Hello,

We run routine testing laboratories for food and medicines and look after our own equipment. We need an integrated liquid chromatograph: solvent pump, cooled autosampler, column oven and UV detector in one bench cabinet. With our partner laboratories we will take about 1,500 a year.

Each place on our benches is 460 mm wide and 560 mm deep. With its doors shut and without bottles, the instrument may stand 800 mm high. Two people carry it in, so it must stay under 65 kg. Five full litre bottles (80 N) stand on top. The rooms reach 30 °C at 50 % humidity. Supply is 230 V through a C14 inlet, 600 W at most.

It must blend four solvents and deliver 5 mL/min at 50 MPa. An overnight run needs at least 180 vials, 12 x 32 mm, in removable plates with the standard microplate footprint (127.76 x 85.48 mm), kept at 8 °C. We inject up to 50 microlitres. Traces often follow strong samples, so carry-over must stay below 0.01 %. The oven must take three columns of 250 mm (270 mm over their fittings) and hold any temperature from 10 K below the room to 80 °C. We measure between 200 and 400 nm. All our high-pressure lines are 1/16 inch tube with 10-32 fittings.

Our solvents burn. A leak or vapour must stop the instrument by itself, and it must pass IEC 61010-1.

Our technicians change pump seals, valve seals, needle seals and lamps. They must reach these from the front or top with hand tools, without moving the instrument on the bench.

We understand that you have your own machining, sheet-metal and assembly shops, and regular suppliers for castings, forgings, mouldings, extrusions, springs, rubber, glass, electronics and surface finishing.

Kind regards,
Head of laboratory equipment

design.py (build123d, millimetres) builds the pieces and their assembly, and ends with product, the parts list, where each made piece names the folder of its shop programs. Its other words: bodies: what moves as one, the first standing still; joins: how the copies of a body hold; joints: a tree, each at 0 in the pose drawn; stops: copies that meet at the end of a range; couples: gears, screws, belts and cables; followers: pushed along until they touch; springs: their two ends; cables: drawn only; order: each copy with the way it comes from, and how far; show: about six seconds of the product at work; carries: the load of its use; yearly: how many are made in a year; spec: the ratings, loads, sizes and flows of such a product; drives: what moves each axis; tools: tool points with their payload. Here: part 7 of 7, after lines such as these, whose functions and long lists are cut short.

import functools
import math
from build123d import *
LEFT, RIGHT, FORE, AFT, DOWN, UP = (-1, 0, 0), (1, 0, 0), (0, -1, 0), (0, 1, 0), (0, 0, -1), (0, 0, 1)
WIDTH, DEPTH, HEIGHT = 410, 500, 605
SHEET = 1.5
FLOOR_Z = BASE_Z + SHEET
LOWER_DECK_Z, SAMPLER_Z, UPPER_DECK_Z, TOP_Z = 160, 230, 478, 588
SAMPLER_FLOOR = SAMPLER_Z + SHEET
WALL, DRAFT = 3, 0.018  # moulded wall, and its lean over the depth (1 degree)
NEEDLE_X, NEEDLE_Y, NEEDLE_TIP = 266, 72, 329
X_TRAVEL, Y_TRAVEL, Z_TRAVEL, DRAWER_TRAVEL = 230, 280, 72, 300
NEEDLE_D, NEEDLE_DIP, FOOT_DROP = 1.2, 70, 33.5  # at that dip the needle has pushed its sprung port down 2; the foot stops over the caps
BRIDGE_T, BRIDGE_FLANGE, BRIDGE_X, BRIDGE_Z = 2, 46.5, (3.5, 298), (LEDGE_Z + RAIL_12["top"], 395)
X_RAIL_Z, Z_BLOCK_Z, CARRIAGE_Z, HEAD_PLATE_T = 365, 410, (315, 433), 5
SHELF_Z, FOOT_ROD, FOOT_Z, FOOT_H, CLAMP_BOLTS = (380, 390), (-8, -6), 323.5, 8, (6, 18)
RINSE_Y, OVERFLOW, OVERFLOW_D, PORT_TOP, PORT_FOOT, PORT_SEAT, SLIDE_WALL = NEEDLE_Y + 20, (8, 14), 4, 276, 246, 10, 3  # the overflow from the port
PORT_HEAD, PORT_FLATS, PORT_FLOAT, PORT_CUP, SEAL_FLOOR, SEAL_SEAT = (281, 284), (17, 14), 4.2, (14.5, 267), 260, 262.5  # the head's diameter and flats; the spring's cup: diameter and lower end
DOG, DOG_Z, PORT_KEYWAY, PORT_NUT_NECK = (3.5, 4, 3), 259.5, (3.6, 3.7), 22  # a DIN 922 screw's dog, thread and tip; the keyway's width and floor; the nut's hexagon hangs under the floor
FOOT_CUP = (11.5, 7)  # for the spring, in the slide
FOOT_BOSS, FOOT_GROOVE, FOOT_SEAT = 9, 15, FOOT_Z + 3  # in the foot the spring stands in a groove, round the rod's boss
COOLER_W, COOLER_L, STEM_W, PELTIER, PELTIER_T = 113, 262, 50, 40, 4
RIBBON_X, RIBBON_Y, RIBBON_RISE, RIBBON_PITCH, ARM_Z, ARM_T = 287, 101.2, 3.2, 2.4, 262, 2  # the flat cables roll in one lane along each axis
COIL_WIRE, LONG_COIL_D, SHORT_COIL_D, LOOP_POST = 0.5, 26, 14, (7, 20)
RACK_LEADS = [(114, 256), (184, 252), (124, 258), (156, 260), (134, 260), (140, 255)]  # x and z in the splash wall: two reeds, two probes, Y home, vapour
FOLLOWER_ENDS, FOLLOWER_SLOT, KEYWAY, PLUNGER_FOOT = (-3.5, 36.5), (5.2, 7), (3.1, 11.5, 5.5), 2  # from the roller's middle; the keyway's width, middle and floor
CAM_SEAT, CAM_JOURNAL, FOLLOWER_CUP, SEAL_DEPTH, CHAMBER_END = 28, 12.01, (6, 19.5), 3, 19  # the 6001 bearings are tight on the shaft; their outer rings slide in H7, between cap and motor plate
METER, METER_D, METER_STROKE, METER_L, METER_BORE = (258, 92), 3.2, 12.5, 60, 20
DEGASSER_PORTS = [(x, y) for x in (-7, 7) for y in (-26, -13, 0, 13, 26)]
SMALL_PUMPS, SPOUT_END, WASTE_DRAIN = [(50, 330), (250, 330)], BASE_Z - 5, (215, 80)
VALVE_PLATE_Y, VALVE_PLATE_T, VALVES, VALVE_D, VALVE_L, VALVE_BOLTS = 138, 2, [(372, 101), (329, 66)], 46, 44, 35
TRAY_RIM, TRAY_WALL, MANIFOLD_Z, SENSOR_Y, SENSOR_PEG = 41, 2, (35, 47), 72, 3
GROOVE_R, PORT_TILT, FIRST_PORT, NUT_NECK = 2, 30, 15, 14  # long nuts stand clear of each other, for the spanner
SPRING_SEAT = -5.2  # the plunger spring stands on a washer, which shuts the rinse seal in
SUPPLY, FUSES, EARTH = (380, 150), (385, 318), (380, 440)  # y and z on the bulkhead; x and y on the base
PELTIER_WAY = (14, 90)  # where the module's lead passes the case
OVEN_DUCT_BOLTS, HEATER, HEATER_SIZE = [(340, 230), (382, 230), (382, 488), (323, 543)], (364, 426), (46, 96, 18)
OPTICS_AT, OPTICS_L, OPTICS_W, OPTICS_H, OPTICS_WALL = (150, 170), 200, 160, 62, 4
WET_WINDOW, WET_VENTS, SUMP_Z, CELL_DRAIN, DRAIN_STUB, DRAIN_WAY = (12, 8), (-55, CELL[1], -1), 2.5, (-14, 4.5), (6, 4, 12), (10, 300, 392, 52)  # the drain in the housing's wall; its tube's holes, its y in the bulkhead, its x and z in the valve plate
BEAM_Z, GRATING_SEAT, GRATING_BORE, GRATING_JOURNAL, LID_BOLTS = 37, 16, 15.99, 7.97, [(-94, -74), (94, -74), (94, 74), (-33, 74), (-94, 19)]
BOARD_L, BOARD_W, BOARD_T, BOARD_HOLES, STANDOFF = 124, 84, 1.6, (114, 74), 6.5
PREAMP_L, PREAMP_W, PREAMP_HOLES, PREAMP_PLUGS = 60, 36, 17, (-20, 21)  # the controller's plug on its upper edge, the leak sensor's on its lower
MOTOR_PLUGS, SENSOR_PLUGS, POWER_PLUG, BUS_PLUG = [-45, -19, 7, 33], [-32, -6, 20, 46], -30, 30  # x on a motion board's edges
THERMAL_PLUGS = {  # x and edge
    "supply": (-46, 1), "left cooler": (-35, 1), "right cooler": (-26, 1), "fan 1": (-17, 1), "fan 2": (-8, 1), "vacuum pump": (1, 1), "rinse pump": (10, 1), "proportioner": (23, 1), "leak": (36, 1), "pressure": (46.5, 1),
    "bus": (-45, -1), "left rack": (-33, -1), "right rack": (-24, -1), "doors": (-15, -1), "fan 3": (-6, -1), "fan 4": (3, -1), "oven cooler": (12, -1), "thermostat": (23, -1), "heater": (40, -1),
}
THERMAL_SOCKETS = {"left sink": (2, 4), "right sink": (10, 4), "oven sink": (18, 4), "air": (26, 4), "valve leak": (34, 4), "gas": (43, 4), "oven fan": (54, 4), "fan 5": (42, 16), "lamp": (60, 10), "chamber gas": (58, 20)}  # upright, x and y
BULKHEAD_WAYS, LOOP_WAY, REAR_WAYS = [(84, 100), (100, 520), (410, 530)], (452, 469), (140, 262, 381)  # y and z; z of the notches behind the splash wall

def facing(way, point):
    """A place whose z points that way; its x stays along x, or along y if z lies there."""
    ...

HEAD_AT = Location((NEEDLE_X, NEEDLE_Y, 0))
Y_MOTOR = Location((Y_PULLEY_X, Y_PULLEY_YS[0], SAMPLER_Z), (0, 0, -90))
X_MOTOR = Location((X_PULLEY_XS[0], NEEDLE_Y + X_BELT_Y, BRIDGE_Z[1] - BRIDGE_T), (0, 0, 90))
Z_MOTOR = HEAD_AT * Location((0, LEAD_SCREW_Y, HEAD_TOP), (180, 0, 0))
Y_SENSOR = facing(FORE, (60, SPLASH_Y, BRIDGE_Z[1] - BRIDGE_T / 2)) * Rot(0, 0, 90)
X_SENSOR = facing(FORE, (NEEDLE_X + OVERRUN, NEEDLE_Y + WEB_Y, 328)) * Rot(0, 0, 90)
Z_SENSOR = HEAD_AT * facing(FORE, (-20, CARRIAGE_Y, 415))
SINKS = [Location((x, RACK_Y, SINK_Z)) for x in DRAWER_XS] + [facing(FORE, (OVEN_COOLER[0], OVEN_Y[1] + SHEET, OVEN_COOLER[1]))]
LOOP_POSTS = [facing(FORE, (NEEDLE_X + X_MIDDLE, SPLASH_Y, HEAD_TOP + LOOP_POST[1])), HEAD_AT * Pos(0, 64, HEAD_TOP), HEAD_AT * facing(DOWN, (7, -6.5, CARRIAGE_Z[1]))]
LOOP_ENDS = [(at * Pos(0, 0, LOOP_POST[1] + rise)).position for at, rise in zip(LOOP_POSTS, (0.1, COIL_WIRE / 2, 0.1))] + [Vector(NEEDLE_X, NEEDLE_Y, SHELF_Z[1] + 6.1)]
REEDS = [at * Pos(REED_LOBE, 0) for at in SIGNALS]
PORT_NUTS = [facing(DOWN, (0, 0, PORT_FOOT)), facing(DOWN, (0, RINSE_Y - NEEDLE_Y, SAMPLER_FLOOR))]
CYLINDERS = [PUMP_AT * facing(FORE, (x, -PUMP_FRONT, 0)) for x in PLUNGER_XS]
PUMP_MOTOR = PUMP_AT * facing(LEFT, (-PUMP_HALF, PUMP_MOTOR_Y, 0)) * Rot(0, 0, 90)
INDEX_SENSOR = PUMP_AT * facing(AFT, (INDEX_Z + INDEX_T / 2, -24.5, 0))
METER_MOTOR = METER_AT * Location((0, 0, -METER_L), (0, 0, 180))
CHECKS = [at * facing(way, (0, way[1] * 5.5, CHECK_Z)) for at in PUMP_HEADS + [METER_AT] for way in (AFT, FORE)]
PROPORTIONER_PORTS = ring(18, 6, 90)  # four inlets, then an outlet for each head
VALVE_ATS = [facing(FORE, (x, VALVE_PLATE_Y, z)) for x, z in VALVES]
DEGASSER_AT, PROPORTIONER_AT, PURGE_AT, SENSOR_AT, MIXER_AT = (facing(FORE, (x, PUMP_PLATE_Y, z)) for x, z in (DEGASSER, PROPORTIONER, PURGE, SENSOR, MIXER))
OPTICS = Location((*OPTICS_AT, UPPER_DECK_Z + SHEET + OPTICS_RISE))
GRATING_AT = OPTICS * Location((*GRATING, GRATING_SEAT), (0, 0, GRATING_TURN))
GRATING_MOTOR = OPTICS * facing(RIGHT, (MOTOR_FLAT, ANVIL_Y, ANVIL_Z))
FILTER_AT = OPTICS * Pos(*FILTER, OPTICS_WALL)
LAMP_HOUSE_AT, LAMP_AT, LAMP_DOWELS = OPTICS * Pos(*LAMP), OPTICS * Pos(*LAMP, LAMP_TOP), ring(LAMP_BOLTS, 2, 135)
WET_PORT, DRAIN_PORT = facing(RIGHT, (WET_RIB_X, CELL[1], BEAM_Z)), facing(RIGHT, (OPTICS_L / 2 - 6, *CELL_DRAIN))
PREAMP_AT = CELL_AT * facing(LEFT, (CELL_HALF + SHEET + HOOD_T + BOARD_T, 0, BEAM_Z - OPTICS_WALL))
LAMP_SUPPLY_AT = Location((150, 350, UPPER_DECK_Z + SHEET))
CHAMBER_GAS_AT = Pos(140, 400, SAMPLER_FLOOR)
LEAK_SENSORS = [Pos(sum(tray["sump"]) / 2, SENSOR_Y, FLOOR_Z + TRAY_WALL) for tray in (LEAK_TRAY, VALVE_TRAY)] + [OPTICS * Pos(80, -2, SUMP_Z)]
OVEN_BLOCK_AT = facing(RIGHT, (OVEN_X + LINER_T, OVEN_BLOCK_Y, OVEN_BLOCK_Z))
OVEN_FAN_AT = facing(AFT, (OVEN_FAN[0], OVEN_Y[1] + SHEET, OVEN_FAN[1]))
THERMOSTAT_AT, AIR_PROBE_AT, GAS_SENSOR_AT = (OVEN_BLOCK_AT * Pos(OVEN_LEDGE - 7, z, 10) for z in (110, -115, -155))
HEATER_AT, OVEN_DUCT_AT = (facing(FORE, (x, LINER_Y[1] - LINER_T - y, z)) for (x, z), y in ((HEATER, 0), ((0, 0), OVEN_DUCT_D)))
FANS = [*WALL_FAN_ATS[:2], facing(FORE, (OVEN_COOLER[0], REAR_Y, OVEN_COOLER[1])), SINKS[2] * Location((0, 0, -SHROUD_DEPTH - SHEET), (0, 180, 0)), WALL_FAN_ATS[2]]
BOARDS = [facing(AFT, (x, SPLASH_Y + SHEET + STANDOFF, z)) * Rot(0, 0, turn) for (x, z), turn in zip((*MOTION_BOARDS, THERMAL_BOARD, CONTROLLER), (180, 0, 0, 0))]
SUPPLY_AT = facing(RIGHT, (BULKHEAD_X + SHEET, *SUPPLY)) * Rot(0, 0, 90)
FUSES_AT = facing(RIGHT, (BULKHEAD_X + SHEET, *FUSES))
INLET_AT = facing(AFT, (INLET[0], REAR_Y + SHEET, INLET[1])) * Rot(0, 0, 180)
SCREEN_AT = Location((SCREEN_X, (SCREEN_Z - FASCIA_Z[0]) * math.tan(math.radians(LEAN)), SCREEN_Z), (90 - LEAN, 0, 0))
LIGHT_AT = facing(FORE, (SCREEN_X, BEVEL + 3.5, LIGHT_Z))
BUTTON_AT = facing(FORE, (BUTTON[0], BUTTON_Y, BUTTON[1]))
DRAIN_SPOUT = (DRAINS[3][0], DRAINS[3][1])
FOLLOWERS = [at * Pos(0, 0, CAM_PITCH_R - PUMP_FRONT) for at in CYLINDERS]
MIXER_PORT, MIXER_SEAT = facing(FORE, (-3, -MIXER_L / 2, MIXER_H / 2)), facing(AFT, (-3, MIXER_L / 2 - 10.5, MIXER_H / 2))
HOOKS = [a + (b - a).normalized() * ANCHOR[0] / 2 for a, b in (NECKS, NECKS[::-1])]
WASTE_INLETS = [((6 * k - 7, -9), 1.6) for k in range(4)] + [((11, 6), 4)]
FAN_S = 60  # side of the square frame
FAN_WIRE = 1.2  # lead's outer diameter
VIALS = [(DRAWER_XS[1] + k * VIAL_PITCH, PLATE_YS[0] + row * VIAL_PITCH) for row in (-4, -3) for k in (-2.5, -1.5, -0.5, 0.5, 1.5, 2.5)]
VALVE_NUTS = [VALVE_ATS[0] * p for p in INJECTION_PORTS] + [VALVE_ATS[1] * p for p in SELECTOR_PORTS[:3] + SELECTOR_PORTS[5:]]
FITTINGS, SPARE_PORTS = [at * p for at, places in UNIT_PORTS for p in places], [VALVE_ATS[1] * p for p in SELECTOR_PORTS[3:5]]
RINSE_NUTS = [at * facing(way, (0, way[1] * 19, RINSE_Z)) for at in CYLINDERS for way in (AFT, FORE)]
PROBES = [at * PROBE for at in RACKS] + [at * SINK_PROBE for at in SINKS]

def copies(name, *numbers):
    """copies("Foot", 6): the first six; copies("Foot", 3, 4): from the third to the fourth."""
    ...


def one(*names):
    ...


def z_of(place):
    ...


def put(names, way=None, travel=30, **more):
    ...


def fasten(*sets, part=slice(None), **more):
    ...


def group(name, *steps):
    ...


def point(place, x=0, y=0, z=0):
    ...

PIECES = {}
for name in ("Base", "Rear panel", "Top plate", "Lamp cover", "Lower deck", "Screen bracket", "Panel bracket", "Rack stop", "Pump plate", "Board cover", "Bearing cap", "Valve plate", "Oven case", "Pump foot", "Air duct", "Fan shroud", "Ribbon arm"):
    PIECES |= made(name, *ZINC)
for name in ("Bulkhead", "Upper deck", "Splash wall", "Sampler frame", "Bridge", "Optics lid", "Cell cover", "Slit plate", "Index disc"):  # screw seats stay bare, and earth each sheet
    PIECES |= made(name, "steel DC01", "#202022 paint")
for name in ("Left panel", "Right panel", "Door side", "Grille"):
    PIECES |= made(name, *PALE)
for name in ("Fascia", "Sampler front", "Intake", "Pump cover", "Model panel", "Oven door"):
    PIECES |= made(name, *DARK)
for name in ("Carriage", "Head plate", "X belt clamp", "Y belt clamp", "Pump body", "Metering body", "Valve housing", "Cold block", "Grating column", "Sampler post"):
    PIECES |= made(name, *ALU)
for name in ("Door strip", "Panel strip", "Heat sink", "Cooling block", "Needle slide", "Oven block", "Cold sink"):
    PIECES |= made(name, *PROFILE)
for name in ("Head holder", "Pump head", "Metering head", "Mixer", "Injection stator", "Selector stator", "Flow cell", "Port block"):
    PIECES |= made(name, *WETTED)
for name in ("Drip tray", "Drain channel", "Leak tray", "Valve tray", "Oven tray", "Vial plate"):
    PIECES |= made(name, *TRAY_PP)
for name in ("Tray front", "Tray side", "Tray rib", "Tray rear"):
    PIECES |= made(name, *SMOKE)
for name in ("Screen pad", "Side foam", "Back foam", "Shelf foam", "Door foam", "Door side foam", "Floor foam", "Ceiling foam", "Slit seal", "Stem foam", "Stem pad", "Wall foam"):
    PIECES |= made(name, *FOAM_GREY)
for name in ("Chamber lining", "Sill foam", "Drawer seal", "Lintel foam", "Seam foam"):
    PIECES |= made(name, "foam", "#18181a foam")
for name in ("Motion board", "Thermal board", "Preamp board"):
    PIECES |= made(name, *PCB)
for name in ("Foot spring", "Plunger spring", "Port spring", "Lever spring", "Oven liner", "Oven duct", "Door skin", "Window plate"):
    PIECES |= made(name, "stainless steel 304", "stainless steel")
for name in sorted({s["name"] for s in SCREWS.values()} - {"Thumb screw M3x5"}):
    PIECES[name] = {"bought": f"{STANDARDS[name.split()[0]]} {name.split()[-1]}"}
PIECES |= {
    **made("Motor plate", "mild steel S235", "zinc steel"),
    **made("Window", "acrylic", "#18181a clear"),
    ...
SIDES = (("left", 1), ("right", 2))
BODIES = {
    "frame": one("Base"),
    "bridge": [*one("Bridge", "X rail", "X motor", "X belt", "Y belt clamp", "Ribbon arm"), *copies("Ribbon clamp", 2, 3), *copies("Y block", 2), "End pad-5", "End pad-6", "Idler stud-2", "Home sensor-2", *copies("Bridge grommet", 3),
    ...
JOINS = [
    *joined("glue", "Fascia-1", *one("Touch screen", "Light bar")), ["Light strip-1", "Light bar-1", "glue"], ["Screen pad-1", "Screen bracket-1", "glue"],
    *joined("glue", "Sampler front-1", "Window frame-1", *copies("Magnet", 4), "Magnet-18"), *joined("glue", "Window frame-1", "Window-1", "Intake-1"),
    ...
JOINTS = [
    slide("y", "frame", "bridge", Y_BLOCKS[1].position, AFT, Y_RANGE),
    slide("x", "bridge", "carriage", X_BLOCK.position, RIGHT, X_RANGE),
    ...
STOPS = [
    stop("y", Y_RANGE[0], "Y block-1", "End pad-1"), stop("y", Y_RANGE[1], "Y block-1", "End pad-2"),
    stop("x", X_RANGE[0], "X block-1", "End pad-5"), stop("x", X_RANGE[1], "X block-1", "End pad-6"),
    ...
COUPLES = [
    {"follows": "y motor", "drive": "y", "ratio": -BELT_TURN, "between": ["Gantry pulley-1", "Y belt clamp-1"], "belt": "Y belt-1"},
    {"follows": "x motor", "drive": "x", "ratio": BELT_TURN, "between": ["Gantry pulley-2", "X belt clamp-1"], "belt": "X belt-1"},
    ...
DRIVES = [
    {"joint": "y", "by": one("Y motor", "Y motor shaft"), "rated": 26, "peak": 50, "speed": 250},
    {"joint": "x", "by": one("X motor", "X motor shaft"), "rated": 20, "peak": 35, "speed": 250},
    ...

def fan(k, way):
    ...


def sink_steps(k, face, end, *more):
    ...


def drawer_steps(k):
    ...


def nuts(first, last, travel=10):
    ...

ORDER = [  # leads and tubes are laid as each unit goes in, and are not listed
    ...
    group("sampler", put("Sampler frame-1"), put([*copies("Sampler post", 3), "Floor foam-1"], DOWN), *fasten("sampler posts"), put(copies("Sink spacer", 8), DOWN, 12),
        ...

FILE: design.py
          put("Foot spring-1", path=[[0, 0, -FOOT_CUP[1] - 1], [0, -40, 0]]), put("Foot rod-1", UP, 155), put(copies("E-clip", 2), FORE, 15), put("Vial foot-1", DOWN, 12), put("Short coil-1", FORE)),
    put("@sampler", path=[[0, 0, 2], [-320, 0, 0]]), *fasten("sampler"), put("Loop post-1", FORE, 10), put("Long coil-1", UP),
    group("fascia", put("Fascia-1"), put("Touch screen-1", AFT, 60), put("Light bar-1", AFT, 50), put("Light strip-1", AFT, 50), put("Power button-1", FORE), put("Button nut-1", AFT, 15),
          group("screen bracket", put("Screen bracket-1"), put("Screen pad-1", FORE)), put("@screen bracket", AFT, 40), *fasten("screen"), put("Lintel foam-1", AFT, 15), put("Seam foam-1", DOWN, 10)),
    group("upper deck", put("Upper deck-1"), put("Ceiling foam-1", DOWN)), put("@upper deck", LEFT, 320), *fasten("upper deck", "splash decks"), put("@fascia", FORE), *fasten("fascia"),
    *fan(1, AFT), *fan(2, AFT), *fan(5, AFT), *fasten("wall fans"), put([*copies("Long edge trim", 3), "Short edge trim-1", *copies("Lane edge trim", 2)], AFT, 4), put("Wall foam-1", path=[[0, -2, 0], [0, 0, 18], [0, -10, 0]]),
    group("optics", put("Optical housing-1"), put([*copies("Cell dowel", 6), *copies("Short pin", 10, 11), "Anchor pin-2", "Leak sensor-3"], UP, 65), put(one("Grating motor", "Grating motor shaft"), LEFT, 55), *fasten("grating motor"),
          put(one("Exit window", "Drain stub"), RIGHT, 20), put("Lamp foot-1", UP, 10), put("Lamp house-1", UP, 60), *fasten("lamp house"), put("Lamp tube-1", path=[[16, 0, 0], [0, 0, 40]])),
    put(copies("Optics spacer", 4), UP, 10), put("@optics", UP, 70), *fasten("optics"), put(one("Mirror", "Order filter"), UP, 60), *fasten("mirror", "filter"),
    group("slit", put("Slit plate-1"), put("Slit-1", FORE, 5), put("Slit seal-1", AFT)), put("@slit", UP, 60), *fasten("slit"),
    *[put([f"Grating bearing outer-{k}", f"Grating bearing inner-{k}"], UP, 60) for k in (1, 2)],
    group("grating", put("Grating column-1"), put("Grating-1", z_of(GRATING_AT * facing(RIGHT, (0, 0, 0)))), put("Sine lever-1", UP), *fasten("sine lever"), put("Anchor pin-1", DOWN, 10)),
    put("@grating", UP, 60), put("Lever spring-1", path=[[0, 10, 0], [-6, 0, 0], [0, 0, 40]]),
    group("optics lid", put("Optics lid-1"), put(copies("Small clinch nut", 4, 5), DOWN, 4), put("Grommet-7", UP, 5)), put("@optics lid", UP), *fasten("optics lid"), put("Hole plug-2", UP, 8), put("Lamp-1", UP, 55), *fasten("lamp"),
    group("cell", put("Flow cell-1"), *[put(name, way) for k, way in ((1, LEFT), (2, RIGHT)) for name in (f"Cell gasket-{k}", f"Cell window-{k}", f"Cell cushion-{k}", f"Window plate-{k}")],
          group("splitter", put("Splitter holder-1"), put("Beam splitter-1", RIGHT, 8)), put("@splitter", LEFT), *fasten("window plate"), *nuts(6, 7), put("Diode hood-1", RIGHT), put("Preamp board-1", RIGHT), *fasten("preamp")),
    put("@cell", UP, 65), *fasten("cell"), group("cell cover", put("Cell cover-1"), put("Grommet-4", UP, 5)), put("@cell cover", UP), *fasten("cell cover"), put("Lamp supply-1", UP, 60), *fasten("lamp supply"),
    group("oven case", put("Oven case-1"),
          sink_steps(3, FORE, DOWN, group("fan shroud", put("Fan shroud-1"), *fan(4, AFT), *fasten("sink fan")), put("@fan shroud", AFT, 70), *fasten("shroud left", "shroud right")),
          put("@sink 3", AFT), *fasten("oven sink"), put("Back foam-1", FORE, 140), put(copies("Shelf foam", 2), FORE, 130)),
    put("@oven case", RIGHT, 120), *fasten("oven case"), put("Side foam-1", RIGHT, 120),
    group("oven liner", put("Oven liner-1"), put("Liner grommet-1", RIGHT, 8)), put(copies("Spacer", 4), RIGHT, 20), put("@oven liner", path=[[0, -3, 0], [120, 0, 0]]),
    put("Oven tray-1", path=[[0, 0, 20], [110, 0, 0]]),
    group("oven block", put("Oven block-1"), put([*copies("Column clip", 6), *one("Thermostat", "Air probe", "Gas sensor")], RIGHT), *fasten("clips", "oven sensors")),
    put("@oven block", RIGHT, 100), *fasten("oven block"), put("Cold sink-1", path=[[0, -3, 0], [110, 0, 0]]), put(copies("Clamp spring", 9, 10), FORE, 20), put(copies("Clamp spring", 11, 12), FORE, 20), *fasten("cold sink"),
    put("Air heater-1", path=[[0, -3, 0], [110, 0, 0]]), *fasten("heater"), put(copies("Duct spacer", 4), FORE, 10),
    group("oven duct", put("Oven duct-1"), put("Lane edge trim-3", FORE, 4)), put("@oven duct", path=[[0, -2, 0], [110, 0, 0]]), *fasten("oven duct"), put("Column-1", RIGHT, 90),
    put(one("Oven fan", "Oven fan wheel"), AFT, 35), *fasten("oven fan"), put("Top plate-1", UP), *fasten("top"),
    group("rear panel", put("Rear panel-1"), put(one("Mains inlet", "Mains switch"), AFT, 40), *fan(3, FORE), *fasten("rear fan"), put(copies("Fan nut", 2), FORE, 5)), put("@rear panel", AFT, 40), *fasten("rear"), put("Board cover-1", AFT), *fasten("board cover"),
    group("left panel", put("Left panel-1"), put("Chamber lining-1", RIGHT)), put("@left panel", LEFT), *fasten("left"),
    group("door", put("Door side-1"), *[put([f"Door hinge leaf-{k}", f"Fixed hinge leaf-{k}"], LEFT) for k in (1, 2)],
          group("door front", put("Oven door-1"), put([*copies("Magnet", 13, 14), "Magnet-17"], AFT), put(one("Door grip", "Door strip"), FORE)), put("@door front", FORE), *fasten("door"), put("Door foam-1", AFT), put("Door side foam-1", LEFT),
          put(copies("Spacer", 5, 8), AFT, 15), put("Door skin-1", AFT), *fasten("door skin"), put("Door seal-1", (-1, 1, 0))),
    put("@door", path=[[0, -3, 0], [140, 0, 0]]), *fasten("hinges"),
    group("right panel", put("Right panel-1"), put("Panel bracket-1", LEFT), put([*copies("Grille", 2), "Hole plug-1"], RIGHT), *fasten("grilles")),
    put("@right panel", RIGHT), *fasten("side flanges", "right front", "right top"),
    group("sampler front", put("Sampler front-1"), put("Window frame-1", FORE), put("Window-1", AFT, 60),
          group("intake", put("Intake-1"), put("Drawer seal-1", UP, 80), put("Transom-1", UP), put("Sill foam-1", AFT, 40)), put("@intake", AFT, 60), put([*copies("Magnet", 4), "Magnet-18"], AFT)), put("@sampler front", FORE),
    group("pump cover", put("Pump cover-1"), put(copies("Magnet", 5, 8), AFT)), put("@pump cover", FORE),
    group("model panel", put("Model panel-1"), put(copies("Magnet", 9, 12), AFT), put("Panel strip-1", FORE)), put("@model panel", FORE, 60),
    drawer_steps(1), put("@drawer 1", FORE, 370), drawer_steps(2), put("@drawer 2", FORE, 370), put("Lamp cover-1", UP),
    group("tray wall", put("Tray front-1"), put(copies("Insert", 2), DOWN, 6), put(copies("Tray side", 2), AFT), put(copies("Tray rib", 2), UP), put("Tray rear-1", AFT)),
    group("bottle tray", put("Basin-1"), put("@tray wall", UP, 60), *fasten("tray wall")), put("@bottle tray", UP), put(copies("Guard rail", 4), UP, 50),
]


def mouth(place, way, x, y, z):
    """Where a lead or tube leaves a unit; its z points along the lead."""
    return place * facing(way, (x, y, z))


def plug(board_at, x, edge):
    return mouth(board_at, (0, edge, 0), x, edge * BOARD_W / 2, BOARD_T + 3)


def motor_plug(place, length, side=42.3):
    return mouth(place, FORE, 0, -side / 2 - 4, 4.5 - length)


def supply_screw(k):
    return mouth(SUPPLY_AT, UP, 104, 12 * k - 48, 16)


def tip(place, height=6):
    return place * Pos(0, 0, height)


def valve_nut(k):
    return tip(VALVE_NUTS[k], NUT_NECK + 4.5)


def waste(k):
    return Pos(*WASTE_DRAIN, MANIFOLD_Z[1]) * Pos(*WASTE_INLETS[k][0])


def fuse_way(k):
    return mouth(FUSES_AT, AFT, 13 * k - 32.5, 22, 7)


def fan_lead(k):
    return mouth(FANS[k], FORE, 0, -FAN_S / 2 - 12, FAN_WIRE / 2)


def sensor_lead(place):
    return mouth(place, FORE, 0, -3, 1.5)


def through_wall(k):
    return "z{1} x{0}".format(*RACK_LEADS[k])


def ribbon(lane):
    """A lane of the Y axis's flat cable: from the gantry board through the splash wall and the floor clamp, round the rolling bend, through the arm's clamp and up to the bridge's grommet."""
    step, low, high = RIBBON_PITCH * lane, SAMPLER_FLOOR + RIBBON_RISE, ARM_Z - RIBBON_RISE
    return f"z{370 + step} y468.5 x{RIBBON_X - 1.5 * RIBBON_PITCH + step} z{low} r{(high - low) / 2} y128 z{high} r @bridge y{NEEDLE_Y + 104 + step} x253 z{300 + step} y{NEEDLE_Y + 83.2 + step} x239"


def head_ribbon(lane):
    """A lane of the X axis's flat cable: up through the bridge, through its clamp, round the rolling bend and through the head's clamp."""
    step, low, high = RIBBON_PITCH * lane, BRIDGE_Z[1] + RIBBON_RISE, CARRIAGE_Z[1] - RIBBON_RISE
    return f"z{345 + 2 * step} x110 y{NEEDLE_Y + 100 + step} x98 z{low} r{(high - low) / 2} x295 z{high} r @carriage x{NEEDLE_X - 30 - step}"


def cable(d, finish, start, end, path="", bend=3.5):
    """A lead bent at 3.5 diameters. path: straight runs, each an axis and the value that it runs to (without one, the end's); @ names the body that carries the bends after it, r their radius."""
    radius, home = bend * d, path.split()[0][1:] if path.startswith("@") else "frame"
    first, last = (tip(place, radius).position for place in (start, end))
    body, corners = home, [(home, start.position, 0), (home, first, radius)]
    for word in path.split():
        if word[0] == "@":
            body = word[1:]
        elif word[0] == "r":
            radius = float(word[1:] or bend * d)
        else:
            axis, spot = "xyz".index(word[0]), list(corners[-1][1])
            spot[axis] = float(word[1:] or list(last)[axis])
            corners.append((body, Vector(spot), radius))
    corners += [(body, last, radius), (body, end.position, 0)]
    bends = corners[:1]
    for corner, (_, after, _) in zip(corners[1:], corners[2:]):
        if (after - corner[1]).length > 0.01 and 2 < (corner[1] - bends[-1][1]).get_angle(after - corner[1]) < 178:
            bends.append(corner)
    bends.append(corners[-1])
    through = [(home, start.position, Plane(start).z_dir)]
    for (_, before, _), (on, here, r), (_, after, _) in zip(bends, bends[1:], bends[2:]):
        reach = r * math.tan(math.radians((here - before).get_angle(after - here) / 2))
        for way, sign in (((here - before).normalized(), -1), ((after - here).normalized(), 1)):
            spot = here + way * sign * reach
            if (spot - through[-1][1]).dot(way) > 0.5:
                through.append((on, spot, way))
    if (end.position - through[-1][1]).length < 0.5:
        through.pop()
    through.append((body, end.position, -Plane(end).z_dir))
    return {"d": d, "finish": finish, "through": [[on, [round(v, 2) for v in spot], [round(v, 3) for v in way]] for on, spot, way in through]}


def twin(d, finish, start, end, path=""):
    """A way out and a way back, side by side in the room of one cable; for a motor, one sheathed pair to each winding."""
    middle = cable(d, finish, start, end, path, bend=2)["through"]
    return [{"d": round(0.55 * d, 1), "finish": colour, "through": [[on, [round(v + side * 0.2 * d, 2) for v in spot], way] for on, spot, way in middle]} for side, colour in ((1, finish), (-1, "black plastic"))]


GANTRY, FLUIDICS, THERMAL, HOST = BOARDS
THERMAL_AT = {name: plug(THERMAL, *spot) for name, spot in THERMAL_PLUGS.items()} | {name: THERMAL * Pos(x, y, BOARD_T + 8) for name, (x, y) in THERMAL_SOCKETS.items()}
PREAMP_ENDS = [mouth(PREAMP_AT, (0, edge, 0), x, edge * PREAMP_W / 2, BOARD_T + 3) for x, edge in zip(PREAMP_PLUGS, (-1, 1))]
WINDING, SIGNAL, POWER, CAPILLARY, TUBE = "blue plastic", "light grey plastic", "red plastic", "stainless steel", "white plastic"

# Mains, 230 V 600 W: inlet, fuse, two-pole switch, power supply. Earth goes to the stud in the base first.
# Rail 24 V 25 A, from the power supply on 4 mm2 to the fuse block: thermal board 15 A (fuse 20 A, two pairs of 1.5 mm2), gantry board 2 A and fluidics board 3 A (5 A each, 0.75 mm2),
# lamp supply 2.5 A (4 A, 0.75 mm2), controller 0.7 A (2 A, 0.5 mm2).
# Rails 5 V 0.1 A: a regulator on each board, for its processor and sensors. The controller feeds screen, light strip, button, order filter and preamplifier.
# Gantry board: a TMC2226 for each of the Y, X, Z and wavelength motors (to 1.9 A rms, set for each motor); inputs for their home sensors.
# Fluidics board: a TMC2226 for each of the pump, metering and two valve motors; inputs for the cam's index and three encoders.
# An encoder's one channel counts the steps and shows a stall: each valve, and the metering slide, finds its zero by running on its stop.
# Thermal board: a MOSFET for each Peltier module (2.5 A, fuse 3 A, 0.5 mm2), the heater (6.3 A, fuse 8 A, 0.75 mm2, in series with its cut-out), and, behind one fuse of 2 A on 0.14 mm2,
# both small pumps, the four solenoids and the fans. Heater and oven module never run together. A line switches the lamp supply. Inputs: the oven's air probe, which it controls by; the heater's Pt100, a limit only; the probes of racks and sinks; pressure;
# the leak sensors of both trays; the vapour sensors of oven and sample chamber; the oven fan's alarm; the reed switches of racks, door and sampler front. The racks cool but don't warm
# Stop: the controller holds the bus's stop line low to run. The power button, a leak, vapour, too much pressure or a fall below the method's limit, a dead controller or a pulled plug lets it rise,
# which switches off every driver, the heater, the Peltier modules, the small pumps, the solenoids and the lamp's line; the fans run on. The bus's plugs fit no motor's socket. The mains switch cuts all.
# The gantry stands still while a drawer or the sampler front is open. Its leads are flat cables, clamped at both ends, whose bends roll at half the axis's speed.
# Liquid: the injection valve at 0 sends the pump's flow through loop, needle and port to the column; at 60 it sends it straight there, and joins the loop to the metering pump.
# The loop's two coils take up the head's travel; its 1/16 inch lines lie still.
# The selector leads rinse liquid to the metering pump (0), the rinse well (60) or the pump's seals (120); at 180 it is shut, and the metering pump draws the sample.
CABLES = [
    cable(2.4, "brown plastic", mouth(INLET_AT, DOWN, 7, -15.5, -32), mouth(INLET_AT, DOWN, 4, 10.5, -32)),  # live to the switch
    cable(2.4, "blue plastic", mouth(INLET_AT, DOWN, -7, -15.5, -32), mouth(INLET_AT, DOWN, -4, 10.5, -32)),  # neutral to the switch
    cable(2.4, "brown plastic", mouth(INLET_AT, DOWN, 4, 17.5, -32), supply_screw(0), "y x344 z"),  # live
    cable(2.4, "blue plastic", mouth(INLET_AT, DOWN, -4, 17.5, -32), supply_screw(1), "y x344 z"),  # neutral
    cable(2.4, "green and yellow plastic", mouth(INLET_AT, DOWN, 0, -11.5, -32), mouth(Pos(*EARTH, FLOOR_Z), UP, 0, 13, 4), "y x354 z44 x"),  # earth
    cable(2.4, "green and yellow plastic", mouth(Pos(*EARTH, FLOOR_Z), AFT, 0, 15, 2.6), supply_screw(2), "x344 y z"),  # power supply's earth
    *twin(6.4, POWER, supply_screw(6), mouth(FUSES_AT, FORE, 0, -22, 7), "x336 y z280 x"),  # 24 V to the fuse block
    *twin(4.4, POWER, fuse_way(5) * Pos(-3, 0), THERMAL_AT["supply"] * Pos(2.5, 0), "z388 y x"),  # thermal board, 24 V
    *twin(4.4, POWER, fuse_way(5) * Pos(3, 0), THERMAL_AT["supply"] * Pos(-2.5, 0), "z382 y x"),  # its second pair
    *twin(3.4, POWER, fuse_way(4), plug(GANTRY, POWER_PLUG, -1), "x324 y466 z y493.5 x"),  # gantry board, 24 V
    *twin(3.4, POWER, fuse_way(3), plug(FLUIDICS, POWER_PLUG, -1), "z x324 y493.5 x"),  # fluidics board, 24 V
    *twin(3.4, POWER, fuse_way(2), mouth(LAMP_SUPPLY_AT, AFT, 40, 42, 30), "z526 y402 x z"),  # lamp supply, 24 V
    *twin(3, POWER, fuse_way(1), plug(HOST, 45, 1), "z374 x322 y493.5 x z392 y"),  # controller, 24 V
    *twin(2, SIGNAL, plug(GANTRY, SENSOR_PLUGS[2], 1), mouth(X_SENSOR, FORE, 4, -3, 5), f"{ribbon(0)} z x282 y"),  # X home
    *twin(2, WINDING, plug(GANTRY, MOTOR_PLUGS[3], 1), motor_plug(Z_MOTOR, 34), f"{ribbon(1)} {head_ribbon(0)} y z"),  # Z motor
    *twin(2, WINDING, plug(GANTRY, MOTOR_PLUGS[2], 1), motor_plug(X_MOTOR, 34), f"{ribbon(2)} z"),  # X motor
    *twin(2, SIGNAL, plug(GANTRY, SENSOR_PLUGS[3], 1), sensor_lead(Z_SENSOR), f"{ribbon(3)} {head_ribbon(1)} y z"),  # Z home
    *twin(2, SIGNAL, plug(GANTRY, SENSOR_PLUGS[0], 1), sensor_lead(Y_SENSOR), f"y495 {through_wall(4)} y452 x z282 y"),  # Y home
    *twin(3, WINDING, plug(GANTRY, MOTOR_PLUGS[0], 1), motor_plug(Y_MOTOR, 40), "x156 z226 y493.5 x236 z178 y z"),  # Y motor
    *twin(2, WINDING, plug(GANTRY, MOTOR_PLUGS[1], 1), mouth(GRATING_MOTOR, FORE, -2.5, -18, -15), "z376 x112 y488.5 z524 y394 x48 y124 z y"),  # wavelength motor
    *twin(2, SIGNAL, plug(GANTRY, SENSOR_PLUGS[1], 1), mouth(GRATING_MOTOR, FORE, 2.5, -18, -15), "z380 x112 y486 z520 y394 x z"),  # wavelength home
    *twin(2, SIGNAL, plug(HOST, 15, 1), plug(GANTRY, BUS_PLUG, -1), "z394 x60 y486 z y"),  # gantry bus
    *twin(2, SIGNAL, plug(HOST, 30, 1), plug(FLUIDICS, BUS_PLUG, -1), "z392 y486 z368 y"),  # fluidics bus
    *twin(2, SIGNAL, plug(HOST, -45, -1), THERMAL_AT["bus"], "y468 x"),  # thermal bus
    *twin(3, SIGNAL, plug(HOST, -30, -1), mouth(SCREEN_AT, DOWN, 0, 25, -WALL - 8), "z524 x176 y458 z584 y96 z572 y52 z y"),  # screen
    *twin(2, SIGNAL, plug(HOST, -15, -1), mouth(LIGHT_AT, DOWN, -20, 0, -2), "z528 x z520 y461.5 z586 y60 z574 y22 z"),  # light strip
    *twin(2, SIGNAL, plug(HOST, 0, -1), mouth(BUTTON_AT, DOWN, 0, 0, -16), "y486 x178 z520 y394 z551 y60 x134 z562 y28 x50 z x"),  # power button
    *twin(2, SIGNAL, plug(HOST, 15, -1), PREAMP_ENDS[0], "z492 y486 x182 z520 y394 z551 y z559 x"),  # preamplifier
    *twin(2, SIGNAL, PREAMP_ENDS[1], mouth(LEAK_SENSORS[2], UP, 8, 0, 6), "z500 x y"),  # flow cell's leak sensor
    *twin(2, SIGNAL, THERMAL_AT["lamp"], mouth(LAMP_SUPPLY_AT, AFT, 20, 42, 30), "z519.5 y400 z x"),  # lamp on
    *twin(2, WINDING, plug(HOST, -38, -1), mouth(FILTER_AT, UP, 0, -30, BEAM_Z - OPTICS_WALL + 14), "z490 y468 x172 z524 y456 z551 y z559 x"),  # order filter
    *twin(3, POWER, mouth(LAMP_SUPPLY_AT, FORE, -62, -42, 30), tip(LAMP_AT, 14), "y252 z"),  # lamp
    *twin(3, WINDING, plug(FLUIDICS, MOTOR_PLUGS[0], 1), motor_plug(PUMP_MOTOR, 56, 56.4), "z220 x160 z116 y460 x z"),  # pump motor
    *twin(2, SIGNAL, plug(FLUIDICS, SENSOR_PLUGS[0], 1), sensor_lead(INDEX_SENSOR), "z272 y468 x160 z120 y x"),  # cam index
    *twin(3, WINDING, plug(FLUIDICS, MOTOR_PLUGS[1], 1), motor_plug(METER_MOTOR, 48), "z220 x224 z x188 y"),  # metering motor
    *twin(2, SIGNAL, plug(FLUIDICS, SENSOR_PLUGS[1], 1), mouth(METER_MOTOR, DOWN, 0, 0, -48), "z272 y468 x224 z120 x186 y230 x z"),  # metering encoder
    *twin(3, WINDING, plug(FLUIDICS, MOTOR_PLUGS[2], 1), mouth(VALVE_ATS[0], FORE, 0, -21.15, -70), "z266 y490 x306 y224 z86 x345 z72 x y"),  # injection valve motor
    *twin(2, SIGNAL, plug(FLUIDICS, SENSOR_PLUGS[2], 1), mouth(VALVE_ATS[0], DOWN, 0, 0, -90), "z122 x y236 z"),  # injection valve encoder
    *twin(3, WINDING, plug(FLUIDICS, MOTOR_PLUGS[3], 1), mouth(VALVE_ATS[1], AFT, 0, 21.15, -70), "z270 y490 x304 y220 z y"),  # selector valve motor
    *twin(2, SIGNAL, plug(FLUIDICS, SENSOR_PLUGS[3], 1), mouth(VALVE_ATS[1], DOWN, 0, 0, -90), "z264 x y258 z"),  # selector valve encoder
    *twin(3.4, POWER, THERMAL_AT["heater"] * Pos(-4, 0), mouth(HEATER_AT, AFT, -2, HEATER_SIZE[1] / 2, 8), "x186 z522 y396 x296 y142 x282 y104 x331 y136 z512 y z496 x346 z488 x"),  # heater
    *twin(2, SIGNAL, THERMAL_AT["heater"] * Pos(4, 0), mouth(HEATER_AT, AFT, 2, HEATER_SIZE[1] / 2, 14), "z490 y468 z520 y394 z512 x254 y98 z522 x326.5 y130 z512.5 y z491 x"),  # its Pt100
    *twin(3.4, POWER, THERMAL_AT["thermostat"], mouth(THERMOSTAT_AT, AFT, 0, 22, 5), "z516 x182 y396 x294 y98 x z507.5 y"),  # its cut-out
    *twin(2, SIGNAL, THERMAL_AT["air"], mouth(AIR_PROBE_AT, RIGHT, 3.5, 0, 3), "y490 z524 x136 y406 x296 z512 y94.5 z520 x322.5 y108 z507 y x338 z410 x z"),  # oven air
    *twin(2, SIGNAL, THERMAL_AT["gas"], mouth(GAS_SENSOR_AT, RIGHT, 6, 13, 2.5), "z524 y402 x186 z532 x296 y97 z520 x322.5 y122 z511 y180.5 x z"),  # vapour
    *twin(2, SIGNAL, THERMAL_AT["chamber gas"], mouth(CHAMBER_GAS_AT, AFT, 0, 19, 2.5), f"y490.7 {through_wall(5)} y440 z"),  # vapour in the sample chamber
    *twin(2, POWER, THERMAL_AT["oven fan"] * Pos(-2, 0), mouth(OVEN_FAN_AT, UP, 0, 12, 36), "z522 y406 z530 x z"),
    cable(1.1, SIGNAL, THERMAL_AT["oven fan"] * Pos(1, 0), mouth(OVEN_FAN_AT, UP, 4, 12, 36), "z520 y400 z528 x306 y242 x z"),  # its alarm
    *twin(2.8, POWER, THERMAL_AT["left cooler"], mouth(SINKS[0], RIGHT, PELTIER / 2, 0, 3), "z392 y493.5 z220 x130 z198 y z"),
    *twin(2.8, POWER, THERMAL_AT["right cooler"], mouth(SINKS[1], LEFT, -PELTIER / 2, 0, 3), "z392 y493.5 z224 x135 z198 y z"),
    *twin(2.8, POWER, THERMAL_AT["oven cooler"], mouth(SINKS[2], AFT, PELTIER_WAY[0], PELTIER / 2, 3.5), "y493.5 x298 z393 x y"),
    *twin(2, SIGNAL, THERMAL_AT["left sink"], PROBES[2], "y491 x92 z226 x138 y468 z196 y z"),
    *twin(2, SIGNAL, THERMAL_AT["right sink"], PROBES[3], "x100 z276 x126 y468 z194 x140 y x"),
    *twin(2, SIGNAL, THERMAL_AT["oven sink"], PROBES[4], "y488.5 z278 x308 y z"),
    *twin(2, POWER, THERMAL_AT["fan 1"], fan_lead(0), "y x44 z"),
    *twin(2, POWER, THERMAL_AT["fan 2"], fan_lead(1), "z394 y x90 z222 x160 z142 x"),
    *twin(2, POWER, THERMAL_AT["fan 3"], fan_lead(2), "y495 z249 x y486 z"),
    *twin(2, POWER, THERMAL_AT["fan 4"], fan_lead(3), "y492 z398 y480 x y298 z"),
    *twin(2, POWER, THERMAL_AT["fan 5"], fan_lead(4), "y z492 x"),
    *twin(2, POWER, THERMAL_AT["vacuum pump"], mouth(Pos(*SMALL_PUMPS[0], FLOOR_Z), AFT, 0, 33, 17), "z394 y486 z222 y468 x112 z116 y368 x z"),
    *twin(2, POWER, THERMAL_AT["rinse pump"], mouth(Pos(*SMALL_PUMPS[1], FLOOR_Z), AFT, 0, 33, 17), "z394 y486 z222 x160 z116 x186 y368 x z"),
    *twin(2, WINDING, THERMAL_AT["proportioner"], mouth(PROPORTIONER_AT, UP, -19, 19, 19), "z394 y493.5 z258 y468 z226 x116 z116 y122 z136 x y"),
    *twin(2, SIGNAL, THERMAL_AT["leak"], mouth(LEAK_SENSORS[0], UP, 8, 0, 6), "z394 y493.5 z274 y470 z118 y138 z50 y x"),
    *twin(2, SIGNAL, THERMAL_AT["valve leak"], mouth(LEAK_SENSORS[1], UP, -8, 0, 6), "z398 x304 z274 y214 x314 z118 y x324 z40 x"),
    *twin(2, SIGNAL, THERMAL_AT["pressure"], mouth(SENSOR_AT, RIGHT, 10, 0, 10), "z394 y486 z276 x234 z170 y94 z y"),
    *twin(2, SIGNAL, THERMAL_AT["left rack"] * Pos(-2, 0), mouth(REEDS[0], LEFT, -9, 0, 3), f"z490 x y493.5 {through_wall(0)} y x"),
    *twin(2, SIGNAL, THERMAL_AT["right rack"] * Pos(-2, 0), mouth(REEDS[1], LEFT, -9, 0, 3), f"y493.5 z392 x86 {through_wall(1)} y z"),
    *twin(2, SIGNAL, THERMAL_AT["doors"] * Pos(-2, 0), mouth(REEDS[2], LEFT, -9, 0, 3), "y493.5 z236 x284 z178 y z"),  # oven door
    *twin(2, SIGNAL, THERMAL_AT["doors"] * Pos(2, 0), mouth(REEDS[3], LEFT, -9, 0, 3), "y495 z228 x140 z198 y z"),  # sampler front
    *twin(2, SIGNAL, THERMAL_AT["left rack"] * Pos(2, 0), PROBES[0], f"z490 y495 x92 {through_wall(2)} y372 z x"),  # temperature
    *twin(2, SIGNAL, THERMAL_AT["right rack"] * Pos(2, 0), PROBES[1], f"y492 z398 y472 x{RACK_LEADS[3][0]} {through_wall(3)} y380 z x"),  # temperature
    cable(10, TUBE, facing(DOWN, (*DRAIN_SPOUT, SAMPLER_Z - 26)), Pos(*DRAIN_SPOUT, MANIFOLD_Z[1] + 6)),  # condensate
    cable(4, TUBE, HEAD_AT * facing(DOWN, (*OVERFLOW, SAMPLER_FLOOR)), waste(4), "z75"),  # rinse overflow
    cable(8, TUBE, tip(OPTICS * DRAIN_PORT, DRAIN_STUB[2]), facing(AFT, (DRAIN_WAY[2], VALVE_PLATE_Y - 12, DRAIN_WAY[3])), f"y{DRAIN_WAY[1]} x z", 3),  # the flow cell's sump, to the valve tray
    cable(2, TUBE, mouth(DEGASSER_AT, UP, *DEGASSER_PORTS[8], 9), mouth(PROPORTIONER_AT, UP, *PROPORTIONER_PORTS[0], 27), "y z122 x"),  # solvent A
    cable(2, TUBE, mouth(DEGASSER_AT, UP, *DEGASSER_PORTS[7], 9), mouth(PROPORTIONER_AT, UP, *PROPORTIONER_PORTS[1], 27), "y z"),  # solvent B
    cable(2, TUBE, mouth(DEGASSER_AT, UP, *DEGASSER_PORTS[6], 9), mouth(PROPORTIONER_AT, UP, *PROPORTIONER_PORTS[2], 27), "y x"),  # solvent C
    cable(2, TUBE, mouth(DEGASSER_AT, UP, *DEGASSER_PORTS[5], 9), mouth(PROPORTIONER_AT, UP, *PROPORTIONER_PORTS[3], 27), "y x"),  # solvent D
    cable(2, TUBE, mouth(PROPORTIONER_AT, UP, *PROPORTIONER_PORTS[4], 27), tip(CHECKS[1], 21), "y72 z y"),  # left inlet
    cable(2, TUBE, mouth(PROPORTIONER_AT, UP, *PROPORTIONER_PORTS[5], 27), tip(CHECKS[3], 21), "y68 z42 y x"),  # right inlet
    cable(1.6, CAPILLARY, tip(FITTINGS[8]), tip(FITTINGS[0]), "z x136 y"),  # left outlet
    cable(1.6, CAPILLARY, tip(FITTINGS[9]), tip(FITTINGS[1]), "z x204 y"),  # right outlet

    cable(1.6, CAPILLARY, tip(FITTINGS[2]), mouth(SENSOR_AT, UP, -4, 0, 32), "z158 x y76 z"),  # purge valve to pressure sensor
    cable(1.6, CAPILLARY, mouth(SENSOR_AT, UP, 4, 0, 32), tip(MIXER_AT * MIXER_SEAT, 21), "z118 x210 y x"),  # to the mixer
    cable(1.6, CAPILLARY, tip(FITTINGS[4]), valve_nut(0), "y92 z102 x308 z118 y x"),  # mixer to injection valve
    cable(1.6, CAPILLARY, valve_nut(1), mouth(LOOP_POSTS[0], RIGHT, LOOP_POST[0] / 2, 0, 2.5), f"y54 x312 y316 z342 y380 z{LOOP_WAY[1]} y{LOOP_WAY[0]} x292 z y"),  # to the loop's long coil
    cable(1.6, CAPILLARY, mouth(LOOP_POSTS[1], RIGHT, LOOP_POST[0] / 2, 0, 2.5), mouth(LOOP_POSTS[2], RIGHT, LOOP_POST[0] / 2 - 0.5, 0, 7), f"@carriage x{NEEDLE_X + 27} y z"),  # from coil to coil
    cable(1.6, CAPILLARY, tip(CHECKS[4], 21), valve_nut(2), "y92 z104 x306 z y"),  # metering pump to injection valve
    cable(1.6, TUBE, valve_nut(3), waste(3), "x306 y84 x y"),  # injection valve to waste
    cable(1.6, CAPILLARY, valve_nut(4), tip(HEAD_AT * PORT_NUTS[0], PORT_NUT_NECK + 4.5), "x352 y82 z94 x280 y x"),  # injection port; its level run gives as the port floats
    cable(1.6, CAPILLARY, valve_nut(5), mouth(OVEN_BLOCK_AT, FORE, 0, -135, 17), "y54 x346 y88 z148 x y"),  # to the column
    cable(1.6, CAPILLARY, mouth(OVEN_BLOCK_AT, AFT, 0, 135, 17), tip(FITTINGS[6]), "z520 y102 x260 z557 y x"),  # column to flow cell
    cable(1.6, TUBE, tip(FITTINGS[5]), waste(2), "z557 x256 z514 y102 x344 y90 z108 x y"),  # flow cell to waste
    cable(1.6, TUBE, tip(FITTINGS[3]), waste(1), "z62 x y"),  # purge to waste
    cable(1.6, TUBE, valve_nut(6), tip(CHECKS[5], 21), "z90 y82 x z"),  # selector to metering pump
    cable(2, TUBE, mouth(DEGASSER_AT, UP, *DEGASSER_PORTS[9], 9), mouth(Pos(*SMALL_PUMPS[1], FLOOR_Z), UP, -7, -18, 50), "z134 x72 y x"),  # rinse liquid
    cable(1.6, TUBE, mouth(Pos(*SMALL_PUMPS[1], FLOOR_Z), UP, 7, -18, 50), valve_nut(9), "z92 x282 y90 x y"),  # rinse pump to selector
    cable(1.6, TUBE, valve_nut(7), tip(FITTINGS[7]), "z96 y90 x"),  # needle rinse
    cable(1.6, TUBE, valve_nut(8), tip(RINSE_NUTS[3]), "z92 y76 x256 y88 x210 z x"),  # seal wash
    cable(1.6, TUBE, tip(RINSE_NUTS[2]), tip(RINSE_NUTS[0]), "z140 x"),  # from seal to seal
    cable(1.6, TUBE, tip(RINSE_NUTS[1]), waste(0), "z48 x z60 y"),  # seal wash to waste
    cable(3, TUBE, mouth(DEGASSER_AT, DOWN, 7, 0, -SHEET - 130), mouth(Pos(*SMALL_PUMPS[0], FLOOR_Z), UP, -7, -18, 50), "y"),  # vacuum
]

SAMPLE = {"x": VIALS[7][0] - NEEDLE_X, "y": VIALS[7][1] - NEEDLE_Y}
SHOW = [
    {"move": {"right drawer": 180, "oven door": 80, "injection valve": 60}, "seconds": 0.8},
    {"move": {"right drawer": 0, "pump": 360, "x": -X_TRAVEL + 8, "y": 230}, "seconds": 1.2},
    {"move": {**SAMPLE, "pump": 720, "selector valve": 180, "wavelength": 6}, "seconds": 0.8},
    {"move": {"z": -NEEDLE_DIP, "pump": 1080}, "seconds": 0.7},
    {"move": {"metering": METER_STROKE, "pump": 1260}, "seconds": 0.4},
    {"move": {"z": 0, "pump": 1620}, "seconds": 0.7},
    {"move": {"x": 0, "y": 0, "pump": 1800, "oven door": 0}, "seconds": 0.6},
    {"move": {"z": -NEEDLE_DIP, "pump": 2160}, "seconds": 0.7},
    {"move": {"injection valve": 0, "metering": 0, "pump": 2340}, "seconds": 0.4},
]

product = {
    "name": "Integrated liquid chromatograph with autosampler",
    "yearly": 1500,
    "pieces": PIECES,
    "bodies": BODIES,
    "joins": JOINS,
    "joints": JOINTS,
    "stops": STOPS,
    "couples": COUPLES,
    "followers": [
        {"joint": "vial foot", "between": ["E-clip-2", "Head plate-1"], "toward": -1},
        *[{"joint": f"{side} plunger", "between": [f"Roller outer-{k}", "Camshaft-1"], "toward": -1} for side, k in SIDES],
        {"joint": "needle port", "between": one("Needle seal", "Needle"), "toward": 1},
        {"joint": "grating", "between": one("Anchor pin", "Grating motor shaft"), "toward": -1},
    ],
    "springs": [
        {"copy": "Foot spring-1", "from": ["foot", point(HEAD_AT, *FOOT_ROD, FOOT_SEAT)], "to": ["needle slide", point(HEAD_AT, *FOOT_ROD, SHELF_Z[0] + FOOT_CUP[1])]},
        *[{"copy": f"Plunger spring-{k}", "from": [f"{side} plunger", point(FOLLOWERS[k - 1], z=FOLLOWER_CUP[1] + PLUNGER_FOOT)], "to": ["frame", point(CYLINDERS[k - 1], z=SPRING_SEAT)]} for side, k in SIDES],
        {"copy": "Port spring-1", "from": ["frame", point(HEAD_AT, z=PORT_CUP[1])], "to": ["port", point(HEAD_AT, z=PORT_HEAD[0])]},
        {"copy": "Lever spring-1", "from": ["grating", list(HOOKS[0])], "to": ["frame", list(HOOKS[1])]},
        {"copy": "Long coil-1", "from": ["frame", list(LOOP_ENDS[0])], "to": ["carriage", list(LOOP_ENDS[1])]},
        {"copy": "Short coil-1", "from": ["carriage", list(LOOP_ENDS[2])], "to": ["needle slide", list(LOOP_ENDS[3])]},
    ],
    "drives": DRIVES,
    "tools": [{"on": "Needle-1", "at": [NEEDLE_X, NEEDLE_Y, NEEDLE_TIP], "payload_kg": 0.05}],
    "cables": CABLES,
    "order": ORDER,
    "show": SHOW,
    "carries": [{"on": ["Basin-1"], "newtons": 80}],  # five full litre bottles
    "spec": {"size": [WIDTH, DEPTH, None], "grams": 58400, "volts": 230, "watts": 600, "hot": {"Air heater-1": 130}, "loads": [{"in": "Pump head-1", "bar": 500}]},
}
